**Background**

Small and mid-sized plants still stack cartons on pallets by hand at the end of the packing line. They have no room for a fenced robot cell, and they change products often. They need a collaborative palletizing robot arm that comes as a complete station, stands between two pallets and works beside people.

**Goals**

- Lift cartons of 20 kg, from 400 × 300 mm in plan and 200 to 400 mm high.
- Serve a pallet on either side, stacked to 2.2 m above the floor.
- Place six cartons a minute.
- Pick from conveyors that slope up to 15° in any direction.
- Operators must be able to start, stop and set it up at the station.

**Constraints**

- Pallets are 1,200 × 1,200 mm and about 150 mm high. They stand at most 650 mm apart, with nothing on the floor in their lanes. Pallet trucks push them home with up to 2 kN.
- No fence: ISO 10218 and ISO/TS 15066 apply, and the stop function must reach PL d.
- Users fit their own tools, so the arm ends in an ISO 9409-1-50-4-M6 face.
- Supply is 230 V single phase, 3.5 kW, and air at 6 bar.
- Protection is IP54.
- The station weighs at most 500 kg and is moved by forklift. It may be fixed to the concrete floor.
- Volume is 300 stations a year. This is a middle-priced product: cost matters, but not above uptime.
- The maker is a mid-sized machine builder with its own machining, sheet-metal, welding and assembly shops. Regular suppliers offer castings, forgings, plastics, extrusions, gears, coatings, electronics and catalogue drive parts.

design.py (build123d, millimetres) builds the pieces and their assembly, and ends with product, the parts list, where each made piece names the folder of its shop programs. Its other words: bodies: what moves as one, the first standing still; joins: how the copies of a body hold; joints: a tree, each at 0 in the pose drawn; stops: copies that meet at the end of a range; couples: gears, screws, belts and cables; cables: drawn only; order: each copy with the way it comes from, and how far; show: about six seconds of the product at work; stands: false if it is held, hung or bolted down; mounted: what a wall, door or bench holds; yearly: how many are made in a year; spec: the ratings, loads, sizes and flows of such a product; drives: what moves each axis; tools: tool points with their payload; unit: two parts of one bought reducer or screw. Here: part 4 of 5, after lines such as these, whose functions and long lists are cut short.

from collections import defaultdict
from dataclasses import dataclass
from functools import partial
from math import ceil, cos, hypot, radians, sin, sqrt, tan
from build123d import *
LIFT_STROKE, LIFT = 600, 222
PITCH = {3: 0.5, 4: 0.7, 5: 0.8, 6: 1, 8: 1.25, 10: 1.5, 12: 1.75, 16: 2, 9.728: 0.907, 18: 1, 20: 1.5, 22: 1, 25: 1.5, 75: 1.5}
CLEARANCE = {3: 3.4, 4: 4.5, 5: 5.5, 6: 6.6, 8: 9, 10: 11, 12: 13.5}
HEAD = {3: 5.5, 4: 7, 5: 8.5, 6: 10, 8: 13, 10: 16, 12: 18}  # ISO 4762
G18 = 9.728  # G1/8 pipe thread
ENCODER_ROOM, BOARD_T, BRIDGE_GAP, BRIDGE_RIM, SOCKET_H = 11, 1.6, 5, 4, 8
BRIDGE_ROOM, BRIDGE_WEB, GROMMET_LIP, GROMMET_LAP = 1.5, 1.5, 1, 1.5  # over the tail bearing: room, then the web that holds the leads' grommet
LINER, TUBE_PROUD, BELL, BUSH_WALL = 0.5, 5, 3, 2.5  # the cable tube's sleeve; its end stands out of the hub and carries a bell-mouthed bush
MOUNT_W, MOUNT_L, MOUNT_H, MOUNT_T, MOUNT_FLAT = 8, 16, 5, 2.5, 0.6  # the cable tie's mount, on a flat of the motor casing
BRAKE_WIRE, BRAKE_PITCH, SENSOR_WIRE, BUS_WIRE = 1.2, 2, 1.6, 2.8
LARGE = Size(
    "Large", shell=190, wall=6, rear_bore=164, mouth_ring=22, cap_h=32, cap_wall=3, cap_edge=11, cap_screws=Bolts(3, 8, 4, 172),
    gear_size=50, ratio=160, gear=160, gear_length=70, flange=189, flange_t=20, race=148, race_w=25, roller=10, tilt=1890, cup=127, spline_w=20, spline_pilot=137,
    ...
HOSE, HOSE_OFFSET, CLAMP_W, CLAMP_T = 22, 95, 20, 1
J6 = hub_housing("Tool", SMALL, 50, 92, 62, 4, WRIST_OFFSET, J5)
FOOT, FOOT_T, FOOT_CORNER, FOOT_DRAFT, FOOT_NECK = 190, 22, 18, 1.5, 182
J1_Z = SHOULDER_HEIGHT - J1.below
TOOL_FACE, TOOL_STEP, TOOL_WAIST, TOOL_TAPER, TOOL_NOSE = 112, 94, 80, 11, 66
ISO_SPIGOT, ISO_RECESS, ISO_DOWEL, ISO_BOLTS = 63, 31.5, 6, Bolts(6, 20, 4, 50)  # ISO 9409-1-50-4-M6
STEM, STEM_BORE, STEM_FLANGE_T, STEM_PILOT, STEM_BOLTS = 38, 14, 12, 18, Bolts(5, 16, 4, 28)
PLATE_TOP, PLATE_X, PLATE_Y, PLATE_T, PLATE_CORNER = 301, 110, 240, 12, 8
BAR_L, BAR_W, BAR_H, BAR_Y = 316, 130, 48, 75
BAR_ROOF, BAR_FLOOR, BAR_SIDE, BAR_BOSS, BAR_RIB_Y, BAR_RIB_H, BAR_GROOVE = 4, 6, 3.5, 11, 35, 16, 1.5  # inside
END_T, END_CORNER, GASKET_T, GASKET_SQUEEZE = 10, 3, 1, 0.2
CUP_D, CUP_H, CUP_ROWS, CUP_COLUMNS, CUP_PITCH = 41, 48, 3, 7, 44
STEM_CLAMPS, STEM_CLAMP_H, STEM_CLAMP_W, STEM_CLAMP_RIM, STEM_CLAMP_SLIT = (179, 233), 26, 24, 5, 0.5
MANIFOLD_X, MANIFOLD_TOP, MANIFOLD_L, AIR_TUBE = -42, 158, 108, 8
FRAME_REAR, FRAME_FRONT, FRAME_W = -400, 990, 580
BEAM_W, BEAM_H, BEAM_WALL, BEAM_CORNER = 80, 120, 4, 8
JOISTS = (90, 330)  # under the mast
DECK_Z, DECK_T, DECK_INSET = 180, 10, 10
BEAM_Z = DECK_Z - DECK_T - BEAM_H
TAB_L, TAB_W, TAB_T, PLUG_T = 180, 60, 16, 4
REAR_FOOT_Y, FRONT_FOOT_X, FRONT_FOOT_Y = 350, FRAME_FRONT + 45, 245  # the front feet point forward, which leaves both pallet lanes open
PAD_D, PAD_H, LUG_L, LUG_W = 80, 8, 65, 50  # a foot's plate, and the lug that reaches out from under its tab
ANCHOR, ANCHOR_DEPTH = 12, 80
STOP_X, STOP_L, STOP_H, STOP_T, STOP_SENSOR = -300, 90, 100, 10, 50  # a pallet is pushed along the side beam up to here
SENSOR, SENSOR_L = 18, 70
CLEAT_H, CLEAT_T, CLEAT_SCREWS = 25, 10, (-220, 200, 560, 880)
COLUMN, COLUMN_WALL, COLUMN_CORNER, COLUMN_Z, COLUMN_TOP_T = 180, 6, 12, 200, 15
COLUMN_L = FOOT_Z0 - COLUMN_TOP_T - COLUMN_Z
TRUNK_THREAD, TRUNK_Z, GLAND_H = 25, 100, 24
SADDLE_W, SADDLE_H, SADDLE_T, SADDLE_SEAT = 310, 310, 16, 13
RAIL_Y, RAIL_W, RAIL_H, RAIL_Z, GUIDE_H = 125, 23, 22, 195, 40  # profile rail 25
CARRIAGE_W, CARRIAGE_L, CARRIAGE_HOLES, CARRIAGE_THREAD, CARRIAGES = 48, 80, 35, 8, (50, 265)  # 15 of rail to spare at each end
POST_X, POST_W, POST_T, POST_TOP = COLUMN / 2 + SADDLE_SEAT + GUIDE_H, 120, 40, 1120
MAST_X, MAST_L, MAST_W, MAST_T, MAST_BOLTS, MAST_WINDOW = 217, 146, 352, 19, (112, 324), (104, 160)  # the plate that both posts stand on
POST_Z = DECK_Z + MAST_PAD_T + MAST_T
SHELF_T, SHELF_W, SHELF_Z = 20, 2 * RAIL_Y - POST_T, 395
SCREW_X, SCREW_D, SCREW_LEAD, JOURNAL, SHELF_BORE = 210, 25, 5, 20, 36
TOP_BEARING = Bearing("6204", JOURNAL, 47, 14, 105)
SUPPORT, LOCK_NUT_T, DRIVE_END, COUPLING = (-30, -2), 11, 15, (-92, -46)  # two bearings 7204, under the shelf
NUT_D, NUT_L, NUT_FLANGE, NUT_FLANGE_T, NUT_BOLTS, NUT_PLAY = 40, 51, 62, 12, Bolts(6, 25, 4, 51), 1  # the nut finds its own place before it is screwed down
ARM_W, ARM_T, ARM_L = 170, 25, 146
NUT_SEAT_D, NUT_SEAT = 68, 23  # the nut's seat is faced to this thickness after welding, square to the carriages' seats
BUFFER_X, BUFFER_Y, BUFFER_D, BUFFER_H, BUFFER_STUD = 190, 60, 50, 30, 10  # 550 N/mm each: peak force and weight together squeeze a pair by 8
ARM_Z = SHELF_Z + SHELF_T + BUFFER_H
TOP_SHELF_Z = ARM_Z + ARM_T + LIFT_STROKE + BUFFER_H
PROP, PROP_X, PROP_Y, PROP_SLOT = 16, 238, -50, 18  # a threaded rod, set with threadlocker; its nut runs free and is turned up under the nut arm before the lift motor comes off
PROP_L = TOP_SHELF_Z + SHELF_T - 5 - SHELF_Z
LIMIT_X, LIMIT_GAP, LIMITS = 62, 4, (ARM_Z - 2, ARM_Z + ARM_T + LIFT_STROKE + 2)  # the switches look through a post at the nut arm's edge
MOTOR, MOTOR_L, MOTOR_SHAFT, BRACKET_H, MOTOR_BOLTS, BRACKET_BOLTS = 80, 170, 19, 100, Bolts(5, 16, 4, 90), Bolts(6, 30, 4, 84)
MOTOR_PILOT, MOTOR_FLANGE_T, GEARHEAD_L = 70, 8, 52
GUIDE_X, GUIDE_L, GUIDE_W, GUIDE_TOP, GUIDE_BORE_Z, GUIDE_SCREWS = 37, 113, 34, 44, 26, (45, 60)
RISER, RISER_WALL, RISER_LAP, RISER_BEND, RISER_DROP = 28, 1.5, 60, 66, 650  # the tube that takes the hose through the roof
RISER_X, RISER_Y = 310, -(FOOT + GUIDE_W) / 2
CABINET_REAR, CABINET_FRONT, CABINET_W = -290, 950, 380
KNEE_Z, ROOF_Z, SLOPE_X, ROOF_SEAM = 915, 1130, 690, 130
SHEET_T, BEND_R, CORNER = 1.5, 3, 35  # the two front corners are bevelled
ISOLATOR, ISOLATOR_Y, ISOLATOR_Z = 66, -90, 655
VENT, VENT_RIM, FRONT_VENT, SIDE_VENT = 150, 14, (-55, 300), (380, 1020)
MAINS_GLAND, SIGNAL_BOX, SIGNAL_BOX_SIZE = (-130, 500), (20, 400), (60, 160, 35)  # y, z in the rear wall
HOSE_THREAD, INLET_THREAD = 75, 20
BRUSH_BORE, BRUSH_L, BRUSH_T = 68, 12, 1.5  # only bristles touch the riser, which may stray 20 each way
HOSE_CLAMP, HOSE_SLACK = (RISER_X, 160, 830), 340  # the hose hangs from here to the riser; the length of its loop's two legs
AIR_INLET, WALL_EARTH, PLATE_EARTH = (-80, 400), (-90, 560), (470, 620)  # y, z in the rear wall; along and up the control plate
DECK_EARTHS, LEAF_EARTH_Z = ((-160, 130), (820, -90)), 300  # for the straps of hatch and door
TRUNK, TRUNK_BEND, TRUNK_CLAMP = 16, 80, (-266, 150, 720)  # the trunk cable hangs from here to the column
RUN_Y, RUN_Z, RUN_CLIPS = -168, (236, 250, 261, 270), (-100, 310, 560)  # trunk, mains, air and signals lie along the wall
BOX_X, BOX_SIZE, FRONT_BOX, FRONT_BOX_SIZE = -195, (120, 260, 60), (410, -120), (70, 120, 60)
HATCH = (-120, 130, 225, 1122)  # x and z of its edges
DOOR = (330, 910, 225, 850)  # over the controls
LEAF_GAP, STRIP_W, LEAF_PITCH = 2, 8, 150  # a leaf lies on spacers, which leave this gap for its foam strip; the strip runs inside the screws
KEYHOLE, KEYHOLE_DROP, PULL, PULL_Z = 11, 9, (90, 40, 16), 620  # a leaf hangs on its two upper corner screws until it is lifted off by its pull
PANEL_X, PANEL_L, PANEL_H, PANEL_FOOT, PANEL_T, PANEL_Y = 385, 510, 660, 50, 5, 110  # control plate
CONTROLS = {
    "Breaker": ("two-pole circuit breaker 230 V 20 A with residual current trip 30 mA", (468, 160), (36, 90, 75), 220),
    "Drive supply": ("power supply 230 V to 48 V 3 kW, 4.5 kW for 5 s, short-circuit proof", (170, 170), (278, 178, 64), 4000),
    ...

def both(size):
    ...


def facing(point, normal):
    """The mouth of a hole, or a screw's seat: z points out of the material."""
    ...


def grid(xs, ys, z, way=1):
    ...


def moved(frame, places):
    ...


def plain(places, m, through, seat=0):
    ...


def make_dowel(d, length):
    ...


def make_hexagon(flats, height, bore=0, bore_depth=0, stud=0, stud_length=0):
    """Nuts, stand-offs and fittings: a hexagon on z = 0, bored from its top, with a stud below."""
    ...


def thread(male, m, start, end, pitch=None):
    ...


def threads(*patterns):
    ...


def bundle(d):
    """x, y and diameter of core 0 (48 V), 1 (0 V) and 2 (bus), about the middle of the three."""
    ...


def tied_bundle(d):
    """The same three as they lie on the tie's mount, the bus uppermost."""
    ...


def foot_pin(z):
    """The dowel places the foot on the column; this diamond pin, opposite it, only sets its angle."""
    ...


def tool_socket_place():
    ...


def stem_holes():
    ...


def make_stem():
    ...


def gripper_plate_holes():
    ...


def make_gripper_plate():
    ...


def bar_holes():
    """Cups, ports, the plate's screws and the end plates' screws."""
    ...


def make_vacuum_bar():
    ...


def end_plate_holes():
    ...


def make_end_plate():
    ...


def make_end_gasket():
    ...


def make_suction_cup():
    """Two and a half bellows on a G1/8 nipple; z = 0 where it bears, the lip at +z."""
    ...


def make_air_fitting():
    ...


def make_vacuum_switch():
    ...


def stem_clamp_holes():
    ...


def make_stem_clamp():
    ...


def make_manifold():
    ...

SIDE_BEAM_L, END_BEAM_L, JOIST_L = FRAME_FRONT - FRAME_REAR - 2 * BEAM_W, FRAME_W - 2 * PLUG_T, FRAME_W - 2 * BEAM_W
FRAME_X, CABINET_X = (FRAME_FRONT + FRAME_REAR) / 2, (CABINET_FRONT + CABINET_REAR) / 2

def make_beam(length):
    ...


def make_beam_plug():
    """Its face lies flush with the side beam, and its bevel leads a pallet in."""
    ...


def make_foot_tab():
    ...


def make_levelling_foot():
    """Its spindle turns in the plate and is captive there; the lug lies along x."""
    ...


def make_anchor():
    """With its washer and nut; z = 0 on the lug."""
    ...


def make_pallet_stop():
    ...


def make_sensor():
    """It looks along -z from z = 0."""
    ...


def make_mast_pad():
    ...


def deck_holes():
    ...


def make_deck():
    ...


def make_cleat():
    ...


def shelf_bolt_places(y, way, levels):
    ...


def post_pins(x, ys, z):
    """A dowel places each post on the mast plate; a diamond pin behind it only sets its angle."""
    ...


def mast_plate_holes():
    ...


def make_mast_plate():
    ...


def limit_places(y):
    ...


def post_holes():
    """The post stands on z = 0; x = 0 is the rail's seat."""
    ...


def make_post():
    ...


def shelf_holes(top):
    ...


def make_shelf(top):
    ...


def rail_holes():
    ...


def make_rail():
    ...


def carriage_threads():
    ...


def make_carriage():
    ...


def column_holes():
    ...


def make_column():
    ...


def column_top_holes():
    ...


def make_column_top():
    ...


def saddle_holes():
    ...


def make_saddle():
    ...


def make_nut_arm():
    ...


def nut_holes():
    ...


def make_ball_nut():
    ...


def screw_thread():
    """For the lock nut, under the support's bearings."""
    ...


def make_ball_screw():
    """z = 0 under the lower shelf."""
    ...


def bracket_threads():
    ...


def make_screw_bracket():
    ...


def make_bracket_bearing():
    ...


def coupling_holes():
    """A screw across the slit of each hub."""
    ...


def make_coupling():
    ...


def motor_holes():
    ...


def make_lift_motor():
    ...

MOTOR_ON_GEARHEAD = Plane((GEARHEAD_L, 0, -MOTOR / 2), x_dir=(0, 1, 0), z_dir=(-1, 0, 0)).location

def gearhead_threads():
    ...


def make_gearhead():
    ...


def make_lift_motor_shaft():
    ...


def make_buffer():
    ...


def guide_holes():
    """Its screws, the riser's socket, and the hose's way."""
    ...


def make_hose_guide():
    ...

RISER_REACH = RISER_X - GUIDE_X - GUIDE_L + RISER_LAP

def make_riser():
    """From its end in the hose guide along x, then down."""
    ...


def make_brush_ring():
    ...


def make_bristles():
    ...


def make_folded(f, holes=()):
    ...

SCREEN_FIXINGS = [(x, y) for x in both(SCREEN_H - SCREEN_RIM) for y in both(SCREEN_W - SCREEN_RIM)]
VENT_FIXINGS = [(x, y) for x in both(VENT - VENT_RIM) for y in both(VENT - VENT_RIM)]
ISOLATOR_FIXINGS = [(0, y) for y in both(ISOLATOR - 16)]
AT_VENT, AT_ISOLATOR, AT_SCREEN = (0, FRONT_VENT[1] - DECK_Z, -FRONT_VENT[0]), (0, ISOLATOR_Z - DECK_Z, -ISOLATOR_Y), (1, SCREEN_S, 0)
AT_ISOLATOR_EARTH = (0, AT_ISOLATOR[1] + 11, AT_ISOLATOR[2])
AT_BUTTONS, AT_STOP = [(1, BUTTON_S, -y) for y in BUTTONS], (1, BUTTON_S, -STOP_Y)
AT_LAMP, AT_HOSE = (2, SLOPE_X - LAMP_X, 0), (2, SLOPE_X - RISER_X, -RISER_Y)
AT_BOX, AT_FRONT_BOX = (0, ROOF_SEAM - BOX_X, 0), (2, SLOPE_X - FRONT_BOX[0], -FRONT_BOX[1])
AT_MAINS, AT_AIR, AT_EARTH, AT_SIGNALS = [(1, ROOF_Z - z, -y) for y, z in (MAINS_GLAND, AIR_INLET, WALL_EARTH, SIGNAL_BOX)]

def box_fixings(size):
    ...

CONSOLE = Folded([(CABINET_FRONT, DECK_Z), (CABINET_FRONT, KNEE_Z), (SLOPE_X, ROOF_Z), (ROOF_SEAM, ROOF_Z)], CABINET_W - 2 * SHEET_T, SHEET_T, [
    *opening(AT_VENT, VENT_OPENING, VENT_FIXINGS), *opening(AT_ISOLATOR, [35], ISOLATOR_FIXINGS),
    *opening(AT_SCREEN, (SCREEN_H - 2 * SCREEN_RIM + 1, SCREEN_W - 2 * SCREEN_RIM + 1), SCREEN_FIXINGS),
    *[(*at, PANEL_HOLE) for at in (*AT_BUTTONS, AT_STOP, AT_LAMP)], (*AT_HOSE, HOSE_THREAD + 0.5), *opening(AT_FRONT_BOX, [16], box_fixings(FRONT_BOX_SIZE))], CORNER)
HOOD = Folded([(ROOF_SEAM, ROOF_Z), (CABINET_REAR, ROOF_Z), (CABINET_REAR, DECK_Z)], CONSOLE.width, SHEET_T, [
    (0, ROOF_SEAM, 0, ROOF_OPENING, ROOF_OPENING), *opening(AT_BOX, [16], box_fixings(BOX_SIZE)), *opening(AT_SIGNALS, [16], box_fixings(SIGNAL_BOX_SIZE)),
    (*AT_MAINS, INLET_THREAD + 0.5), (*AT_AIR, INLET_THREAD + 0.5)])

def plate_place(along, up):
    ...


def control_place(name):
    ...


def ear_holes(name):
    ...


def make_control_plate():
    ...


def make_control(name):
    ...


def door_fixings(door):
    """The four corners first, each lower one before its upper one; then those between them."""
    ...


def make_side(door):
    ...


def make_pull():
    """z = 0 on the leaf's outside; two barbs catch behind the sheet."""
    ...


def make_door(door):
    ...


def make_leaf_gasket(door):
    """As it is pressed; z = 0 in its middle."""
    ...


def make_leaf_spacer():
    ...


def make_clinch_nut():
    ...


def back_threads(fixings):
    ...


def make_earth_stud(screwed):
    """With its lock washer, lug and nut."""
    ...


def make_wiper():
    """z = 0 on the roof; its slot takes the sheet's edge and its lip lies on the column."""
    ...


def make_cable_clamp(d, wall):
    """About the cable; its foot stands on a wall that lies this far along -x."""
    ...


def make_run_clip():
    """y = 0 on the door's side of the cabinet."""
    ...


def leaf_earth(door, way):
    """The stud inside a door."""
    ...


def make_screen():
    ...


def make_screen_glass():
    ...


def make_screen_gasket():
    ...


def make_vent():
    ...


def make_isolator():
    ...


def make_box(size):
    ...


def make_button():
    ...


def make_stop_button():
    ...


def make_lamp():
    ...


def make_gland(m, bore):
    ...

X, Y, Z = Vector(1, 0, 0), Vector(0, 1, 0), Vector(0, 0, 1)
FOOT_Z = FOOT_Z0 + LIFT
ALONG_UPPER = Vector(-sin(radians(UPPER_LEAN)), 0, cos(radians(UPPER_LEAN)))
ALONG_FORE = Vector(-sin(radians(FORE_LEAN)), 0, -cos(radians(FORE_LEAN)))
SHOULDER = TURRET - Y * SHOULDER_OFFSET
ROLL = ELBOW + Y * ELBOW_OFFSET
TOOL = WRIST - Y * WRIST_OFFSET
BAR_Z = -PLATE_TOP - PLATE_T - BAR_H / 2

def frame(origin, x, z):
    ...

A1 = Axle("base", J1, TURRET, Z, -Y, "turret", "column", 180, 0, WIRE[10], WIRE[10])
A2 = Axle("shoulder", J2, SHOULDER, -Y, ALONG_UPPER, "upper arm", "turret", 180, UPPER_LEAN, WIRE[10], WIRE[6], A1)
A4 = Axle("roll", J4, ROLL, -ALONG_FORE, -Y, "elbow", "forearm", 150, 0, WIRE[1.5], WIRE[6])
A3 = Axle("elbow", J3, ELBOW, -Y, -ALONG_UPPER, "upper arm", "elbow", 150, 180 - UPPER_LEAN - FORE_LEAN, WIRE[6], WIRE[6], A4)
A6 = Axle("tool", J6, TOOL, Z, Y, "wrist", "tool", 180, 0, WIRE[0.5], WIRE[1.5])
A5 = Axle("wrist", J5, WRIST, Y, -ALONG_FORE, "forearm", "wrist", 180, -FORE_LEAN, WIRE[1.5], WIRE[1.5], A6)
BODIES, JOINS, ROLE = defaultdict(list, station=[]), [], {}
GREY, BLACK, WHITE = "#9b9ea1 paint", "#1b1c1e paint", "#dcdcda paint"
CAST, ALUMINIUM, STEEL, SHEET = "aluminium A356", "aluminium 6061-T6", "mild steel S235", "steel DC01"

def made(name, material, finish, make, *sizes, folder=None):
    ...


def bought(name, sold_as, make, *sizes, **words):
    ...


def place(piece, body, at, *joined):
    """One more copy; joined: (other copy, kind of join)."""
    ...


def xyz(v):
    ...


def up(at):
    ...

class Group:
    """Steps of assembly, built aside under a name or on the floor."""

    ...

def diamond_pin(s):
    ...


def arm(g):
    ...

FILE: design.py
def vacuum_bar(k, at):
    g, (cups, ports, _, _) = Group(f"vacuum bar {k}"), bar_holes()
    g.put(place(made("Vacuum bar", "aluminium 6063-T6", "aluminium", make_vacuum_bar), "tool", at))
    for way in (-1, 1):
        end = at * frame(X * way * BAR_L / 2, Y, X * way)
        g.put(place(made("End gasket", "rubber NBR", "black rubber", make_end_gasket), "tool", end), X * way, 10)
        tight = end * Pos(0, 0, GASKET_T - GASKET_SQUEEZE)
        g.put(place(made("End plate", ALUMINIUM, BLACK, make_end_plate), "tool", tight), X * way, 10)
        g.screw("tool", tight, end_plate_holes()[0], 16)
    nipple = lambda length: [thread(True, G18, (0, 0, 0), (0, 0, -length))]
    g.each(bought("Suction cup", f"bellows suction cup {CUP_D}, G1/8 nipple with flow valve", make_suction_cup, finish="#1d3f8c rubber", material="silicone", grams=20, threads=nipple(BAR_FLOOR)),
           "tool", moved(at, cups.places), 10)
    g.each(bought("Air fitting", f"push-in fitting G1/8 for tube {AIR_TUBE}", make_air_fitting, finish="steel", material="brass C360", grams=12, threads=nipple(7)), "tool", moved(at, ports.places[:2]), 10)
    g.each(bought("Vacuum switch", "vacuum switch G1/8, 24 V PNP", make_vacuum_switch, finish="steel", material="brass C360", grams=15, threads=nipple(7)), "tool", moved(at, ports.places[2:]), 10)
    return g


def gripper(g):
    stem_at, plate_at = A6.at * Pos(0, 0, J6.below - TOOL_FACE), Pos(TOOL - Z * (PLATE_TOP + PLATE_T))
    stem = g.put(place(made("Gripper stem", ALUMINIUM, "aluminium", make_stem), "tool", stem_at), -Z, 20)
    g.dowel("tool", stem_at, stem_holes()[3], 16, stem)
    g.screw("tool", stem_at, stem_holes()[0], ISO_BOLTS.length)
    g.put(place(made("Gripper plate", ALUMINIUM, "aluminium", make_gripper_plate), "tool", plate_at), -Z, 20)
    g.screw("tool", plate_at, gripper_plate_holes()[1], STEM_BOLTS.length)
    for k, y in enumerate(both(2 * BAR_Y), 1):
        g.take(vacuum_bar(k, Pos(TOOL + Vector(0, y, BAR_Z))), -Z, 40)
    g.screw("tool", plate_at, gripper_plate_holes()[0], 20)
    half = made("Stem clamp", ALUMINIUM, BLACK, make_stem_clamp)
    halves = [Pos(TOOL - Z * z) * Rot(turn, 0, 0) for turn in (0, 180) for z in STEM_CLAMPS]
    far = g.put([place(half, "tool", at, (stem, "clamp")) for at in halves[:2]], Y, 40)
    g.put(place(bought("Air manifold", f"conduit end {HOSE} with four outlets for tube {AIR_TUBE} and two sensor sockets", make_manifold, finish="aluminium", material=ALUMINIUM, grams=60),
                "tool", Pos(TOOL + Vector(MANIFOLD_X, 0, -MANIFOLD_TOP)), *[(name, "clamp") for name in far]), -Y, 40)
    g.put([place(half, "tool", at, (stem, "clamp")) for at in halves[2:]], -Y, 40)
    for at in halves:
        g.screw("tool", at, stem_clamp_holes()[0], 20)


def earth_stud():
    return bought("Earth stud", "earth weld stud M5 with lock washer and cable lug", make_earth_stud, False, finish="zinc steel", material=STEEL)


def sensor(g, name, sold, at, seat):
    """Screwed in until its face lies at at, and locked by a nut on the face that lies seat further back."""
    g.each(bought(name, sold, make_sensor, finish="steel", material="brass C360", grams=60, threads=[thread(True, SENSOR, (0, 0, 0), (0, 0, SENSOR_L))]), "station", [at], seat + 5)
    nut = bought(f"Sensor nut M{SENSOR}", f"thin nut M{SENSOR} x 1", make_hexagon, 24, 4, SENSOR, finish="steel", material="brass C360", threads=[thread(False, SENSOR, (0, 0, 0), (0, 0, 4))])
    g.each(nut, "station", [at * Pos(0, 0, seat)], SENSOR_L)


def pallet_sensor(way):
    return facing((STOP_X - 1, way * (FRAME_W / 2 + STOP_SENSOR), BEAM_Z + BEAM_H / 2), -X)


def limit_switch(k):
    return Pos(POST_X, 0, POST_Z) * limit_places(ARM_W / 2 + LIMIT_GAP)[k]


def base_frame(g):
    """MAG welded, then powder coated."""
    z, st = BEAM_Z + BEAM_H / 2, "station"
    deck = g.put(place(made("Deck", STEEL, BLACK, make_deck), st, Pos(0, 0, DECK_Z - DECK_T)))
    sides = [g.put(place(made("Side beam", STEEL, BLACK, make_beam, SIDE_BEAM_L), st, frame((FRAME_REAR + BEAM_W, y, z), Y, X), (deck, "weld")), -Z, 50) for y in both(FRAME_W - BEAM_W)]
    welds = [(name, "weld") for name in (deck, *sides)]
    for x in JOISTS:
        g.put(place(made("Joist", STEEL, BLACK, make_beam, JOIST_L), st, frame((x, -JOIST_L / 2, z), -X, Y), *welds), -Z, 150)
    ends = (FRAME_REAR + BEAM_W / 2, FRAME_FRONT - BEAM_W / 2)
    rear_feet = [frame((ends[0], way * REAR_FOOT_Y, 0), Y * way, Z) for way in (-1, 1)]
    front_feet = [Pos(FRONT_FOOT_X, way * FRONT_FOOT_Y, 0) for way in (-1, 1)]
    for x, pair in zip(ends, (rear_feet, front_feet)):
        beam = g.put(place(made("End beam", STEEL, BLACK, make_beam, END_BEAM_L), st, frame((x, -END_BEAM_L / 2, z), -X, Y), *welds), -Z, 150)
        tab = made("Foot tab", "structural steel S355", BLACK, make_foot_tab)
        g.put([place(tab, st, at * Pos(0, 0, BEAM_Z - TAB_T), (beam, "weld")) for at in pair], -Z, 20)
        ROLE[x] = beam
    cleat = made("Cleat", STEEL, BLACK, make_cleat)
    g.put([place(cleat, st, Pos(CABINET_X, y, DECK_Z), (deck, "weld")) for y in both(CONSOLE.width - CLEAT_T)], Z, 20)
    g.each(made("Mast pad", STEEL, BLACK, make_mast_pad), st, [Pos(MAST_X, way * RAIL_Y, DECK_Z) * Rot(0, 0, 90 - 90 * way) for way in (-1, 1)], 20, (deck, "weld"))
    for way, side in zip((-1, 1), sides):
        g.put(place(made("Pallet stop", STEEL, BLACK, make_pallet_stop), st, frame((STOP_X, way * FRAME_W / 2, z), Y * way, -X), (side, "weld")), Y * way, 20)
    g.each(earth_stud(), st, [Pos(x, y, DECK_Z) for x, y in DECK_EARTHS], 10, (deck, "weld"))
    for x in ends:
        g.each(bought("Beam plug", f"ribbed tube plug {BEAM_H} x {BEAM_W}", make_beam_plug, finish="black plastic", material="LDPE"),
               st, [frame((x, way * END_BEAM_L / 2, z), X, Y * way) for way in (-1, 1)], 20, (ROLE[x], "press"))
    feet = rear_feet + front_feet
    foot = bought("Levelling foot", "levelling foot M16, plate 80 with anchor lug, 20 kN, 8 kN in tension", make_levelling_foot, finish="zinc steel", material=STEEL,
                  threads=[thread(True, 16, (0, 0, 22), (0, 0, 85))])
    ROLE["feet"] = g.put([place(foot, st, at) for at in feet], -Z, 60)
    g.each(bought("Nut M16", "ISO4032 M16", make_hexagon, 24, 14.8, 16), st, moved(Pos(0, 0, BEAM_Z), feet), 45)
    # Stopping the stretched arm from full speed tips with 2,400 N m against the weight's 1,300: 1 kN on each of two anchors, which bear 7 kN.
    anchor = bought("Floor anchor", f"wedge anchor M{ANCHOR} x 110, set {ANCHOR_DEPTH} deep in concrete, with washer and nut", make_anchor, finish="zinc steel", material="bolt steel 23MnB4")
    ROLE["anchors"] = g.each(anchor, st, [at * Pos(LUG_L, 0, PAD_H) for at in feet], PAD_H + ANCHOR_DEPTH + 5)
    for way in (-1, 1):
        sensor(g, "Pallet sensor", f"photoelectric proximity sensor M{SENSOR}, 24 V PNP, range 100", pallet_sensor(way), STOP_T - 1)

def column_weldment():
    g, z = Group("column weldment"), COLUMN_Z + LIFT
    tube = g.put(place(made("Column", STEEL, BLACK, make_column), "column", Pos(0, 0, z)))
    top = g.put(place(made("Column top", STEEL, "#8d9093 paint", make_column_top), "column", Pos(0, 0, z + COLUMN_L), (tube, "weld")), Z, 20)
    saddle = g.put(place(made("Saddle", STEEL, BLACK, make_saddle), "column", SADDLE_AT, (tube, "weld")), X, 20)
    ROLE["nut arm"] = g.put(place(made("Nut arm", STEEL, BLACK, make_nut_arm), "column", Pos(SCREW_X, 0, ARM_Z + LIFT), (saddle, "weld")), X, 20)
    g.dowel("column", Pos(0, 0, z + COLUMN_L), column_top_holes()[1], 20, top)
    g.put(place(diamond_pin(LARGE), "column", foot_pin(FOOT_Z), (top, "glue")), Z, 15)
    gland = bought("Trunk gland", f"cable gland M{TRUNK_THREAD} with strain relief, for {TRUNK}", make_gland, TRUNK_THREAD, TRUNK + 0.5, finish="black plastic", material="PA6",
                   threads=[thread(True, TRUNK_THREAD, (0, 0, 0), (0, 0, -12))])
    g.each(gland, "column", [*moved(Pos(0, 0, z), column_holes()[0].places), Pos(0, 0, FOOT_Z)], 15)
    return g


SADDLE_AT = frame((COLUMN / 2, 0, COLUMN_Z + LIFT + SADDLE_H / 2), Y, X)


def lift():
    """Built, aligned and run in on its own plate."""
    g, st, turning, plate_at = Group("mast"), "station", "lift screw", Pos(0, 0, POST_Z - MAST_T)
    shelf_at, gearhead_at = Pos(SCREW_X, 0, SHELF_Z), Pos(SCREW_X, 0, SHELF_Z - BRACKET_H)
    _, post_screws, post_dowels, _ = mast_plate_holes()
    mast_plate = g.put(place(made("Mast plate", STEEL, "blackened steel", make_mast_plate), st, plate_at))
    g.dowel(st, plate_at, post_dowels, 20, mast_plate)
    g.put([place(diamond_pin(LARGE), st, at, (mast_plate, "glue")) for at in post_pins(POST_X, both(2 * RAIL_Y), POST_Z)], Z, 15)
    post = made("Post", STEEL, "blackened steel", make_post)
    for at in grid([POST_X], both(2 * RAIL_Y), POST_Z):
        g.dowel(st, at, post_holes()[-1], 14, g.put(place(post, st, at), Z, 20))
    g.screw(st, plate_at, post_screws, 40)
    buffer = bought("Buffer", f"rubber buffer {BUFFER_D} x {BUFFER_H}, 70 Shore A, with stud M{BUFFER_STUD}", make_buffer, finish="black rubber", material="rubber NR", grams=110,
                    threads=[thread(True, BUFFER_STUD, (0, 0, 0), (0, 0, -SHELF_T))])
    shelf_bolts = lambda z: plain([at for way in (-1, 1) for at in shelf_bolt_places(way * (RAIL_Y + POST_T / 2), way, [z])], 8, POST_T)

    low = Group("drive shelf")
    drive_shelf = low.put(place(made("Drive shelf", STEEL, "blackened steel", make_shelf, False), st, shelf_at))
    sold = f"ball screw support bracket {JOURNAL} with two angular contact bearings 7204, for flange {MOTOR}"
    bracket = place(bought("Screw bracket", sold, make_screw_bracket, finish="blackened steel", material="steel C45", grams=2200, threads=threads(*bracket_threads())), st, shelf_at)
    race = place(bought("Bracket bearing", sold, make_bracket_bearing, finish="steel", material="bearing steel 100Cr6"), turning, shelf_at)
    low.put([bracket, race], -Z, 20)
    low.screw(st, shelf_at, shelf_holes(False)[2], BRACKET_BOLTS.length)
    ROLE["low buffers"] = low.each(buffer, st, grid([BUFFER_X], both(2 * BUFFER_Y), SHELF_Z + SHELF_T), 25)
    prop_at = Pos(PROP_X, PROP_Y, SHELF_Z)
    low.each(bought("Prop rod", f"threaded rod M{PROP} x {PROP_L}", make_dowel, PROP, PROP_L, finish="zinc steel", material=STEEL, threads=[thread(True, PROP, (0, 0, 0), (0, 0, PROP_L))]),
             st, [prop_at], SHELF_T + 5, (drive_shelf, "glue"))
    low.each(bought("Nut M16", "ISO4032 M16", make_hexagon, 24, 14.8, 16), st, [prop_at * Pos(0, 0, SHELF_T)], PROP_L)
    g.take(low, X, 140)
    g.screw(st, Pos(POST_X, 0, 0), shelf_bolts(SHELF_Z), 55)

    sold = f"profile rail guide 25 x {POST_TOP - RAIL_Z} with two carriages"
    rail = bought("Rail", sold, make_rail, finish="steel", material="bearing steel 100Cr6", grams=3000)
    carriage = bought("Carriage", sold, make_carriage, finish="steel", material="bearing steel 100Cr6", grams=510, threads=threads(carriage_threads()))
    for y in both(2 * RAIL_Y):
        levels, free, covered = [COLUMN_Z + LIFT + z for z in CARRIAGES], rail_holes(), rail_holes()
        _, *riders = g.put([place(rail, st, Pos(POST_X, y, RAIL_Z)), *[place(carriage, "column", Pos(POST_X, y, z)) for z in levels]], -X, 30)
        covered.places = [at for at in free.places if any(abs(RAIL_Z + at.position.Z - z) < CARRIAGE_L / 2 + HEAD[6] for z in levels)]
        free.places = [at for at in free.places if at not in covered.places]
        g.screw(st, Pos(POST_X, y, RAIL_Z), free, 25)
        g.screw(st, Pos(POST_X, y, RAIL_Z), covered, 25, aside={name: [0, 0, 1.5 * CARRIAGE_L] for name in riders})
    g.take(column_weldment(), -X, 200)
    g.screw("column", SADDLE_AT, saddle_holes()[0], 20)

    sold, nut_at = f"ball screw {SCREW_D} x {SCREW_LEAD} with flanged nut", Pos(SCREW_X, 0, ARM_Z + LIFT + NUT_SEAT)
    fine = lambda male, span: [thread(male, JOURNAL, (0, 0, span[0]), (0, 0, span[1]), 1)]
    screw = ROLE["ball screw"] = place(bought("Ball screw", sold, make_ball_screw, finish="steel", material="hardened shaft steel", threads=fine(True, screw_thread())), turning, shelf_at)
    ROLE["ball nut"] = place(bought("Ball nut", sold, make_ball_nut, finish="steel", material="bearing steel 100Cr6"), "column", nut_at)
    g.put([screw, ROLE["ball nut"]], Z, 900)
    g.screw("column", nut_at, nut_holes(), NUT_BOLTS.length)
    lock_nut = bought("Lock nut", f"self-locking bearing nut M{JOURNAL} x 1", make_hexagon, 30, LOCK_NUT_T, JOURNAL, finish="blackened steel", material="steel C45", threads=fine(False, (0, LOCK_NUT_T)))
    g.each(lock_nut, turning, [shelf_at * facing((0, 0, SUPPORT[0]), -Z)], 200)

    # The top bearing is pressed on while the screw's lower end is still free to stand on the anvil.
    high = Group("top shelf")
    shelf = high.put(place(made("Top shelf", STEEL, "blackened steel", make_shelf, True), st, Pos(SCREW_X, 0, TOP_SHELF_Z)))
    ROLE["high buffers"] = high.each(buffer, st, grid([BUFFER_X], both(2 * BUFFER_Y), TOP_SHELF_Z, -1), 25)
    g.take(high, Z, 120)
    g.screw(st, Pos(POST_X, 0, 0), shelf_bolts(TOP_SHELF_Z), 55)
    g.bearing(TOP_BEARING, Pos(SCREW_X, 0, TOP_SHELF_Z + SHELF_T - TOP_BEARING.width), Z, 30, shelf, st, screw, turning)

    coupling = g.put(place(bought("Coupling", f"clamping disc coupling 40, bores {DRIVE_END} and {MOTOR_SHAFT}", make_coupling, finish="aluminium", material=ALUMINIUM,
                                  threads=threads(coupling_holes()[1])), turning, shelf_at, (screw, "clamp")), -Z, 200)
    sold = "right-angle servo gearmotor 1.5:1, 230 V 1 kW 3.2 N m, flange 80, with holding brake and absolute encoder"
    _, shaft = g.put([place(bought("Lift gearhead", sold, make_gearhead, finish="black paint", material=CAST, grams=2000, threads=threads(gearhead_threads())), st, gearhead_at),
                      place(bought("Lift motor shaft", sold, make_lift_motor_shaft, finish="steel", material="steel C45"), turning, gearhead_at, (coupling, "clamp"))], -Z, 150)
    g.screw(st, gearhead_at, motor_holes(), MOTOR_BOLTS.length)
    # The motor comes off sideways, through the door.
    ROLE["lift motor"] = [g.put(place(bought("Lift motor", sold, make_lift_motor, finish="black paint", material=CAST, grams=4000), st, gearhead_at * MOTOR_ON_GEARHEAD), X, 30), shaft]
    g.screw(st, gearhead_at * MOTOR_ON_GEARHEAD, motor_holes(), MOTOR_BOLTS.length)
    g.screw(turning, shelf_at, coupling_holes()[0], 16)
    return g


PANEL_AT = Pos(PANEL_X + PANEL_L / 2, PANEL_Y, DECK_Z) * Rot(0, 0, 90)


def controls(g):
    g.put(place(made("Control plate", STEEL, "zinc steel", make_control_plate), "station", PANEL_AT), Z, 20)
    g.screw("station", Pos(0, 0, DECK_Z - DECK_T + PANEL_T), plain(deck_holes()[0].places, 6, PANEL_T), 12)
    for name, (sold, _, _, grams) in CONTROLS.items():
        at = PANEL_AT * control_place(name)
        g.put(place(bought(name, sold, make_control, name, finish="#5d6166 paint", material=ALUMINIUM, grams=grams), "station", at), -Y, 20)
        g.screw("station", at, ear_holes(name), 8)
    stud = bought("Earth screw", "earth stud M5 with lock washer and cable lug", make_earth_stud, True, finish="zinc steel", material=STEEL, threads=[thread(True, 5, (0, 0, 0), (0, 0, -5))])
    g.each(stud, "station", [PANEL_AT * plate_place(*PLATE_EARTH)], 10)


def side_at(y):
    return frame((0, y, 0), X, -Y)


def cabinet():
    """Seam welded and powder coated, then fitted out."""
    g, st, half = Group("cabinet"), "station", CONSOLE.width / 2
    console = g.put(place(made("Console", SHEET, WHITE, make_folded, CONSOLE), st, Pos()))
    hood = place(made("Hood", SHEET, WHITE, make_folded, HOOD), st, Pos(), (console, "weld"))
    g.put(hood, -X, 20)
    welds = (console, "weld"), (hood, "weld")
    sides = (g.put(place(made("Hatch side", SHEET, WHITE, make_side, HATCH), st, side_at(half + SHEET_T), *welds), Y, 20),
             g.put(place(made("Door side", SHEET, WHITE, make_side, DOOR), st, side_at(-half), *welds), -Y, 20))
    for side, door, way in zip(sides, (HATCH, DOOR), (1, -1)):
        g.each(bought("Clinch nut M5", "CLINCH M5", make_clinch_nut), st, [facing((x, way * half, z), Y * -way) for x, z in door_fixings(door)], 5, (side, "press"))
        g.each(bought("Leaf spacer", f"self-adhesive steel washer {CLEARANCE[5]} x 12 x {LEAF_GAP}", make_leaf_spacer, finish="zinc steel", material=STEEL),
               st, [facing((x, way * CABINET_W / 2, z), Y * way) for x, z in door_fixings(door)], 5)  # clamped by the leaf's screws; the adhesive only keeps them there while it is off

    g.each(earth_stud(), st, [HOOD.leg(*AT_EARTH) * facing((0, 0, -SHEET_T), -Z)], 10, (hood, "weld"))
    g.put(place(bought("Trunk clamp", f"weld-on cable clamp {TRUNK}", make_cable_clamp, TRUNK, TRUNK_CLAMP[0] - CABINET_REAR - SHEET_T, finish="zinc steel", material=STEEL),
                st, Pos(*TRUNK_CLAMP), (hood, "weld")), X, 10)
    g.put(place(bought("Hose clamp", f"weld-on cable clamp {HOSE}", make_cable_clamp, HOSE, half - HOSE_CLAMP[1], finish="zinc steel", material=STEEL),
                st, frame(HOSE_CLAMP, -Y, Z), (sides[0], "weld")), -Y, 10)
    clip = bought("Cable clip", "weld-on cable guide bracket 50 x 28", make_run_clip, finish="zinc steel", material=STEEL)
    g.put([place(clip, st, Pos(x, -half, 0), (sides[1], "weld")) for x in RUN_CLIPS], Y, 10)
    ROLE["hood"] = hood

    def screwed(names, at, fixings):
        g.put(names, up(at), 60)
        g.screw(st, at, plain([facing((x, y, -SHEET_T), -Z) for x, y in fixings], 4, SHEET_T), 8)

    def nutted(name, sold, make, at, *sizes, m=22, length=30, inside=(), **words):
        g.put([place(bought(name, sold, make, *sizes, material="PC", threads=[thread(True, m, (0, 0, 0), (0, 0, -length))], **words), st, at), *inside], up(at), length + 5)
        nut = bought(f"Panel nut M{m}", f"panel nut M{m} x {PITCH[m]:g}", make_hexagon, m + 6, 5, m, finish="black plastic", material="PA6", threads=[thread(False, m, (0, 0, 0), (0, 0, 5))])
        g.each(nut, st, [at * facing((0, 0, -SHEET_T), -Z)], length + 5)

    sold, at = "touchscreen 15 inch, 24 V 20 W, IP65", CONSOLE.leg(*AT_SCREEN)
    screwed([place(bought("Touchscreen", sold, make_screen, finish="black plastic", material="ABS", grams=2300, threads=threads(back_threads(SCREEN_FIXINGS))), st, at),
             place(bought("Screen gasket", sold, make_screen_gasket, finish="black rubber", material="rubber EPDM"), st, at),
             place(bought("Screen glass", sold, make_screen_glass, finish="#5a70d8 plastic", material="glass", grams=280), st, at)], at, SCREEN_FIXINGS)
    vent = bought("Filter fan", f"filter fan {VENT}, 24 V 5 W, IP54", make_vent, finish="#a9abad plastic", material="ABS V0", grams=400, threads=threads(back_threads(VENT_FIXINGS)))
    for at in (CONSOLE.leg(*AT_VENT), frame((SIDE_VENT[0], CABINET_W / 2, SIDE_VENT[1]), Z, Y)):
        screwed(place(vent, st, at), at, VENT_FIXINGS)
    at = CONSOLE.leg(*AT_ISOLATOR)
    screwed(place(bought("Isolator", "rotary isolator 230 V 25 A, two poles", make_isolator, finish="#a52320 plastic", material="PC V0", grams=180, threads=threads(back_threads(ISOLATOR_FIXINGS))), st, at), at, ISOLATOR_FIXINGS)
    for name, sold, at, size, grams in (("Safety radar", "safety radar 24 V 6 W, PL d", HOOD.leg(*AT_BOX), BOX_SIZE, 900),
                                        ("Front radar", "safety radar head 24 V 3 W, PL d", CONSOLE.leg(*AT_FRONT_BOX), FRONT_BOX_SIZE, 300),
                                        ("Signal box", "input and output box 24 V 2 W, eight sockets M12, IP67", HOOD.leg(*AT_SIGNALS), SIGNAL_BOX_SIZE, 300)):
        screwed(place(bought(name, sold, make_box, size, finish="black plastic", material="PC", grams=grams, threads=threads(back_threads(box_fixings(size)))), st, at), at, box_fixings(size))
    for at in AT_BUTTONS:
        nutted("Push button", "push button 22 mm, 24 V", make_button, CONSOLE.leg(*at), finish="steel", grams=30)
    nutted("Stop button", "emergency stop button 22 mm, two NC contacts, 24 V", make_stop_button, CONSOLE.leg(*AT_STOP), finish="#a52320 plastic", grams=50)
    nutted("Status lamp", "three-colour LED dome lamp with buzzer, 24 V 2 W", make_lamp, CONSOLE.leg(*AT_LAMP), finish="#3fe070 plastic", grams=80)
    sold, at = f"threaded brush grommet M{HOSE_THREAD}, clear bore {BRUSH_BORE}", CONSOLE.leg(*AT_HOSE)
    bristles = place(bought("Bristles", sold, make_bristles, finish="black plastic", material="PA6", flexible=True), st, at)
    nutted("Brush grommet", sold, make_brush_ring, at, m=HOSE_THREAD, length=BRUSH_L, inside=[bristles], finish="black plastic")
    nutted("Mains gland", f"cable gland M{INLET_THREAD} with strain relief", make_gland, HOOD.leg(*AT_MAINS), INLET_THREAD, 10.5, m=INLET_THREAD, length=12, finish="black plastic")
    nutted("Air inlet", f"bulkhead coupling M{INLET_THREAD} for tube 10, 6 bar", make_gland, HOOD.leg(*AT_AIR), INLET_THREAD, 10, m=INLET_THREAD, length=12, finish="#2a5fb0 plastic")
    return g


def station(g):
    base_frame(g)
    controls(g)
    g.take(lift(), Z, 40)
    g.screw("station", Pos(0, 0, POST_Z - MAST_T), mast_plate_holes()[0], 35)
    for k in range(len(LIMITS)):
        sensor(g, "Limit switch", f"inductive limit switch M{SENSOR}, 24 V PNP, normally closed, range 8", limit_switch(k), RAIL_Y + POST_T / 2 - ARM_W / 2 - LIMIT_GAP)
    g.take(cabinet(), Z, 1300)
    wiper = bought("Roof wiper", f"clip-on edge profile with wiping lip, for sheet {SHEET_T:g}", make_wiper, finish="black rubber", material="rubber EPDM")
    g.put(place(wiper, "station", Pos(0, 0, ROOF_Z), (ROLE["hood"], "clamp")), in_place="opened")
    outside, leaf_y = CABINET_W / 2, CABINET_W / 2 + LEAF_GAP
    for way, name, door, y in ((1, "Hatch", HATCH, leaf_y + SHEET_T), (-1, "Door", DOOR, -leaf_y)):
        g.screw("station", Pos(), plain([facing((x, way * outside, DECK_Z + 16), Y * way) for x in CLEAT_SCREWS], 5, SHEET_T), 10, "ISO7380")
        leaf = Group(f"{name.lower()} with stud")
        sheet = leaf.put(place(made(name, SHEET, WHITE, make_door, door), "station", side_at(y)))
        leaf.each(earth_stud(), "station", [leaf_earth(door, way)], 10, (sheet, "weld"))
        strip = bought(f"{name} gasket", f"self-adhesive foam strip {STRIP_W} x 3 for the {name.lower()}, pressed to {LEAF_GAP}", make_leaf_gasket, door, finish="black rubber", material="rubber EPDM")
        leaf.put(place(strip, "station", side_at(way * (outside + LEAF_GAP / 2)), (sheet, "glue")), Y * -way, 20)
        pull = bought("Pull", f"snap-in recessed pull {PULL[0]} x {PULL[1]}", make_pull, finish="#a9abad plastic", material="ABS V0")
        leaf.each(pull, "station", [frame(((door[0] + door[1]) / 2, way * (leaf_y + SHEET_T), PULL_Z), X, Y * way)], 20, (sheet, "snap"))
        g.take(leaf, Y * way, 20)
        g.screw("station", Pos(), plain([facing((x, way * (leaf_y + SHEET_T), z), Y * way) for x, z in door_fixings(door)], 5, SHEET_T), 8, "ISO7380")
    at = frame((GUIDE_X, -FOOT / 2, FOOT_Z), X, -Y)
    riser = Group("hose riser")
    guide = riser.put(place(made("Hose guide", ALUMINIUM, BLACK, make_hose_guide), "column", at))
    riser.put(place(made("Riser", STEEL, BLACK, make_riser), "column", Pos(RISER_X - RISER_REACH, RISER_Y, FOOT_Z + GUIDE_BORE_Z), (guide, "glue")), X, RISER_LAP + 5)
    g.take(riser, Z, RISER_DROP)
    g.screw("column", at, guide_holes()[0], 30)


ORDER = Group()
station(ORDER)
arm(ORDER)
gripper(ORDER)


# ================================================================ cables
def on(body, at, *points):
    return [(body, (at * Pos(*point)).position) for point in points]


def bent(stations, radius):
    """A cable's way through corners (body, point), each rounded to the radius as far as its legs allow."""
    points = [p for _, p in stations]
    legs = [b - a for a, b in zip(points, points[1:])]
    way = [(stations[0][0], points[0], legs[0])]
    for k, ((body, p), before, after) in enumerate(zip(stations[1:], legs, legs[1:])):
        a, b = before.normalized(), after.normalized()
        half = radians(a.get_angle(b)) / 2
        if half < 0.03:
            way.append((body, p, a + b))
            continue
        reach = min(radius * tan(half), before.length * (0.49 if k else 0.98), after.length * (0.49 if k < len(legs) - 2 else 0.98))
        way += [(body, p - a * reach, a), (body, p + (b - a).normalized() * reach * tan(half / 2), a + b), (body, p + b * reach, b)]
    way.append((stations[-1][0], points[-1], legs[-1]))
    return [[body, xyz(p), xyz(heading.normalized())] for body, p, heading in way]


def cable(d, finish, stations, radius=0):
    return {"d": d, "finish": finish, "through": bent(stations, max(radius, 3.1 * d))}


def plug_top(s):
    return s.z_board + BOARD_T + SOCKET_H


def across(core, d):
    """Where core 0 (48 V), 1 (0 V) or 2 (bus) lies in the row of three."""
    return (1, -1, 0)[core] * ((d + BUS_WIRE) / 2 + 0.2)


def pin(s, side, core, fused):
    k = s.sockets
    return (k.tube_bus if side == "tube" else k.branch_bus) if core == 2 else (k.fused if fused else k.supply)[core]


def through_tube(a, core, fused=False):
    """From the board through the bridge's grommet, then twisting along the lined tube and out of its bush."""
    s, (x, y, d) = a.size, bundle(a.tube_lead)[core]
    start, arch = pin(s, "tube", core, fused), s.z_top + GROMMET_LIP + 2.4 * d
    twist = Plane(a.at).x_dir.get_signed_angle(-Plane(a.out).x_dir, a.to_cap) if a.partner else 0
    levels = (a.house, s.z_rear, 0.25), (a.house, s.z_stack, 0.5), (a.output, s.z_spline, 0.75), (a.output, s.z_out, 1), (a.output, s.z_mouth - BELL, 1)
    return (on(a.house, a.at, (*start, plug_top(s)), (*start, arch), (x, y, arch), (x, y, s.z_encoder))
            + [station for body, z, share in levels for station in on(body, a.at * Rot(0, 0, share * twist), (x, y, z))])


def through_branch(a, core, fused=False):
    """From the board down beside the motor, through the tie that takes the leads' weight and twist, and out of the branch."""
    s, h, row, (x, y, d) = a.size, a.housing, across(core, a.branch_lead), tied_bundle(a.branch_lead)[core]
    start, arch, r = pin(s, "branch", core, fused), plug_top(s) + 3.2 * d, s.x_mount + x
    z = h.below - bundle(a.branch_lead)[core][0]
    return on(a.house, a.at, (*start, plug_top(s)), (*start, arch), (s.wire_r, row, arch), (s.wire_r, row, s.z_encoder), (r, y, s.z_rear + MOUNT_W), (r, y, z))


def harness(core, finish):
    """Each lead is fed through from its far end, lug or crimped contacts first; wherever it gets thinner, it starts at a fused terminal."""
    x, _, z = tool_socket_place()[0].position
    (u, v, _), foot = bundle(A6.tube_lead)[core], bundle(A1.tube_lead)[core][:2]
    socket = on("tool", A6.at, (u, v, z + u), (x - 7, v, z + u))
    middle = lambda body, start, along, d: [(body, start + along * 450 + Y * across(core, d))]
    lead = lambda d, stations: cable(BUS_WIRE if core == 2 else d, finish, stations)
    return [lead(A1.tube_lead, through_tube(A1, core) + on("column", A1.at, (*foot, GLAND_H - J1_Z))),
            lead(A1.branch_lead, through_branch(A1, core) + through_tube(A2, core)[::-1]),
            lead(A2.branch_lead, through_branch(A2, core, True) + middle("upper arm", SHOULDER, ALONG_UPPER, A2.branch_lead) + through_branch(A3, core)[::-1]),
            lead(A3.tube_lead, through_tube(A3, core) + through_branch(A4, core)[::-1]),
            lead(A4.tube_lead, through_tube(A4, core, True) + middle("forearm", ROLL, ALONG_FORE, A4.tube_lead) + through_branch(A5, core)[::-1]),
            lead(A5.tube_lead, through_tube(A5, core) + through_branch(A6, core)[::-1]),
            lead(A6.tube_lead, through_tube(A6, core, True)[:-1] + socket)]


def joint_leads(a):
    """The motor's three phases and its thermistor's pair, and the brake's two leads."""
    s, sockets = a.size, a.size.sockets

    def lead(d, finish, x, r, z, side, socket):
        y, arch = side * sqrt(s.wire_r ** 2 - x ** 2), plug_top(s) + 3.2 * d
        return cable(d, finish, on(a.house, a.at, (x, side * sqrt(r ** 2 - x ** 2), z), (x, y, z), (x, y, arch), (*socket, arch), (*socket, plug_top(s))))

    coil, pitch = s.winding / 2 - 1, s.phase + 0.3
    return [*[lead(s.phase, "orange plastic", (k - 1) * pitch + SENSOR_WIRE / 2, coil, s.z_phase, 1, at) for k, at in enumerate(sockets.motor)],
            lead(SENSOR_WIRE, "white plastic", -1.5 * pitch - 0.2, coil, s.z_phase, 1, sockets.sensor),
            *[lead(BRAKE_WIRE, "white plastic", x, s.brake / 2, s.z_brake + 8, -1, (x, sockets.brake_y)) for x in both(BRAKE_PITCH)]]


def terminal(name, along=0, up=0):
    """A control unit's terminal, and the point in the wiring plane in front of it."""
    x, y, z = (PANEL_AT * control_place(name) * Pos(-up, along, CONTROLS[name][2][2])).position
    return [(x, y, z), (x, WIRING_Y, z)]


def behind(wrap, at, depth, side=0):
    """A panel unit's terminal, and a point further in."""
    return [tuple((wrap.leg(*at) * Pos(0, side, -z)).position) for z in (depth, depth + 35)]


WIRING_Y = -160


def cabinet_wiring():
    fixed = lambda d, finish, *points: cable(d, finish, on("station", Pos(), *points))
    link = lambda d, a, b: fixed(d, "grey plastic", *a, *b[::-1])
    down = lambda d, a, b, z=880: fixed(d, "grey plastic", *a, (a[1][0], WIRING_Y, z), *b[::-1])
    stud = lambda at, out=70: [tuple((at * Pos(0, 0, z)).position) for z in (14, out)]
    (y, z), (trunk_z, mains_z, air_z, signal_z), (cx, cy, cz) = MAINS_GLAND, RUN_Z, TRUNK_CLAMP
    inlet, outlet, mains_earth = behind(CONSOLE, AT_ISOLATOR, 55, 7), behind(CONSOLE, AT_ISOLATOR, 55, -7), behind(CONSOLE, AT_ISOLATOR_EARTH, 55)
    vent = (SIDE_VENT[0], CONSOLE.width / 2 - 23.5, SIDE_VENT[1] + 58)
    hole, sag, earth = COLUMN_Z + LIFT + TRUNK_Z, DECK_Z + 40 + LIFT / 2, "green-yellow plastic"
    rise_x = -COLUMN / 2 - GLAND_H - TRUNK_BEND  # the trunk runs straight into its gland
    wall_stud, air, ejector, contactors = behind(HOOD, AT_EARTH, SHEET_T + 14), behind(HOOD, AT_AIR, 12), terminal("Ejector", 80, -20), terminal("Contactors", -20, -40)
    plate_stud, (rear_stud, front_stud) = stud(PANEL_AT * plate_place(*PLATE_EARTH), 180), [stud(Pos(*at, DECK_Z)) for at in DECK_EARTHS]
    socket = lambda across: [tuple((HOOD.leg(*AT_SIGNALS) * Pos(0, across, SIGNAL_BOX_SIZE[2] + z)).position) for z in (0, 100)]
    tail = lambda at, out: [tuple((at * Pos(0, 0, SENSOR_L + z)).position) for z in (0, out)]
    signals, low, high, motor = behind(HOOD, AT_SIGNALS, 0), tail(limit_switch(0), 16), tail(limit_switch(1), 16), (SCREW_X + GEARHEAD_L + MOTOR_L - 30, 0, SHELF_Z - BRACKET_H - 4)
    return [
        fixed(10, "black rubber", (CABINET_REAR - 150, y, 5), (CABINET_REAR - 150, y, z), (CABINET_REAR + 80, y, z), (CABINET_REAR + 80, RUN_Y, mains_z),
              (inlet[1][0] + 30, RUN_Y, mains_z), (inlet[1][0] - 40, RUN_Y, ISOLATOR_Z - 120), (inlet[1][0] - 40, *inlet[1][1:]), inlet[0]),
        fixed(8, "grey plastic", *outlet, (outlet[1][0], -125, 450), *terminal("Breaker", 0, 30)[::-1]),
        fixed(4, earth, *mains_earth, (plate_stud[1][0], plate_stud[1][1], 720), *plate_stud[::-1]),
        fixed(4, earth, *wall_stud, (wall_stud[1][0], -178, 940), (plate_stud[1][0], -178, 940), *plate_stud[::-1]),
        fixed(4, earth, *plate_stud, (front_stud[1][0], plate_stud[1][1], 290), *front_stud[::-1]),
        fixed(4, earth, *stud(leaf_earth(DOOR, -1)), *front_stud[::-1]),
        fixed(4, earth, *stud(leaf_earth(HATCH, 1), 50), *rear_stud[::-1]),
        fixed(10, "#2a5fb0 plastic", air[0], (CABINET_REAR + 120, *air[0][1:]), (CABINET_REAR + 120, RUN_Y, air_z), (ejector[1][0] - 100, RUN_Y, air_z), *ejector[::-1]),
        link(8, terminal("Breaker", 8, -30), terminal("Drive supply", 110, -60)),
        link(8, terminal("Breaker", -8, -30), terminal("Lift drive", -20, -50)),
        link(6, terminal("Breaker", 0, -10), terminal("Logic supply", 0, -45)),
        link(6, terminal("Breaker", 0, 10), terminal("Release supply", 30, -10)),
        link(TRUNK, terminal("Drive supply", 110, 60), terminal("DC breaker", 0, 30)),
        link(TRUNK, terminal("DC breaker", 0, -30), terminal("Contactors", -20, 40)),
        down(4, behind(CONSOLE, AT_BUTTONS[-1], 30, 5), terminal("Release supply", -30, 10), 870),
        down(4, behind(CONSOLE, AT_BUTTONS[-1], 30, -5), terminal("Contactors", 30, 0), 870),
        link(4, terminal("Release supply", 0, 10), terminal("Contactors", 30, -20)),
        link(6, terminal("Precharge unit", 25), terminal("Contactors", 5, 45)),
        link(5, terminal("Precharge unit", -38), terminal("Safety relay", 12, -40)),
        link(8, terminal("Contactors", 20, -40), terminal("Brake chopper", 0, 45)),
        link(5, terminal("Logic supply", -10, 45), terminal("Controller", 80, 55)),
        link(5, terminal("Logic supply", 10, 45), terminal("Safety relay", -12, 40)),
        link(5, terminal("Controller", 80, 0), terminal("Safety relay", -12, 0)),
        link(5, terminal("Controller", 80, -40), terminal("Contactors", 0, -10)),
        link(5, terminal("Safety relay", 12, -20), terminal("Contactors", 20, 20)),
        link(5, terminal("Safety relay", -12, -35), terminal("Lift drive", 20, -20)),
        link(5, terminal("Controller", -20, 40), terminal("Lift drive", 20, -50)),
        link(5, terminal("Controller", 40, 40), terminal("Ejector", -70, 0)),
        down(5, behind(CONSOLE, AT_SCREEN, 40), terminal("Controller", 10, 60)),
        down(5, behind(CONSOLE, AT_STOP, 30), terminal("Safety relay", 12, 40), 800),
        *[down(4, behind(CONSOLE, at, 30), terminal("Safety relay", 12, 10 * k), 870) for k, at in enumerate(AT_BUTTONS[:-1])],
        link(4, [*behind(CONSOLE, AT_LAMP, 30), (420, -60, 1000), (420, WIRING_Y, 880)], terminal("Controller", -95, 40)),
        fixed(4, "grey plastic", vent, (vent[0], 100, vent[2]), (vent[0], WIRING_Y, 900), *terminal("Logic supply", -10, 20)[::-1]),
        link(4, behind(CONSOLE, AT_VENT, 25, 59), terminal("Logic supply", 10, 20)),
        fixed(4, "grey plastic", *behind(HOOD, AT_BOX, 0), (BOX_X, -178, 1000), (300, -178, 1000), *terminal("Safety relay", 0, 25)[::-1]),
        down(4, behind(CONSOLE, AT_FRONT_BOX, 0), terminal("Safety relay", 0, -10)),
        fixed(9, "orange plastic", *terminal("Lift drive", -20, 40), (motor[0], WIRING_Y, 600), (motor[0], 0, 420), motor),
        fixed(4, "grey plastic", *low, (360, *low[1][1:]), (360, WIRING_Y, 620), *terminal("Lift drive", -20, -20)[::-1]),
        fixed(4, "grey plastic", *high, (285, *high[1][1:]), (285, 60, 1000), (370, WIRING_Y, 800), *terminal("Lift drive", -20, 10)[::-1]),
        fixed(5, "grey plastic", *signals, (signals[1][0] + 45, -100, signal_z), (signals[1][0] + 90, RUN_Y, signal_z), (RUN_CLIPS[-1] + 50, RUN_Y, signal_z), *terminal("Controller", 40, -40)[::-1]),
        *[fixed(4, "black rubber", *tail(pallet_sensor(way), 55), (FRAME_REAR - 25, way * 200, DECK_Z + 60), *socket(-way * 60)[::-1]) for way in (-1, 1)],
        fixed(7, "black rubber", *socket(0), (FRAME_REAR - 40, SIGNAL_BOX[0], 4)),
        cable(TRUNK, "black rubber", on("station", Pos(), contactors[0], (contactors[1][0], RUN_Y, contactors[1][2]), (contactors[1][0], RUN_Y, trunk_z), (cx, RUN_Y, trunk_z),
                                        (cx, RUN_Y, cz + 130), (cx, cy, cz + 130), (cx, cy, cz), (cx, cy, sag))
              + on("column", Pos(), (rise_x, 0, sag), (rise_x, 0, hole), (0, 0, hole), (0, 0, FOOT_Z + GLAND_H)), TRUNK_BEND)]
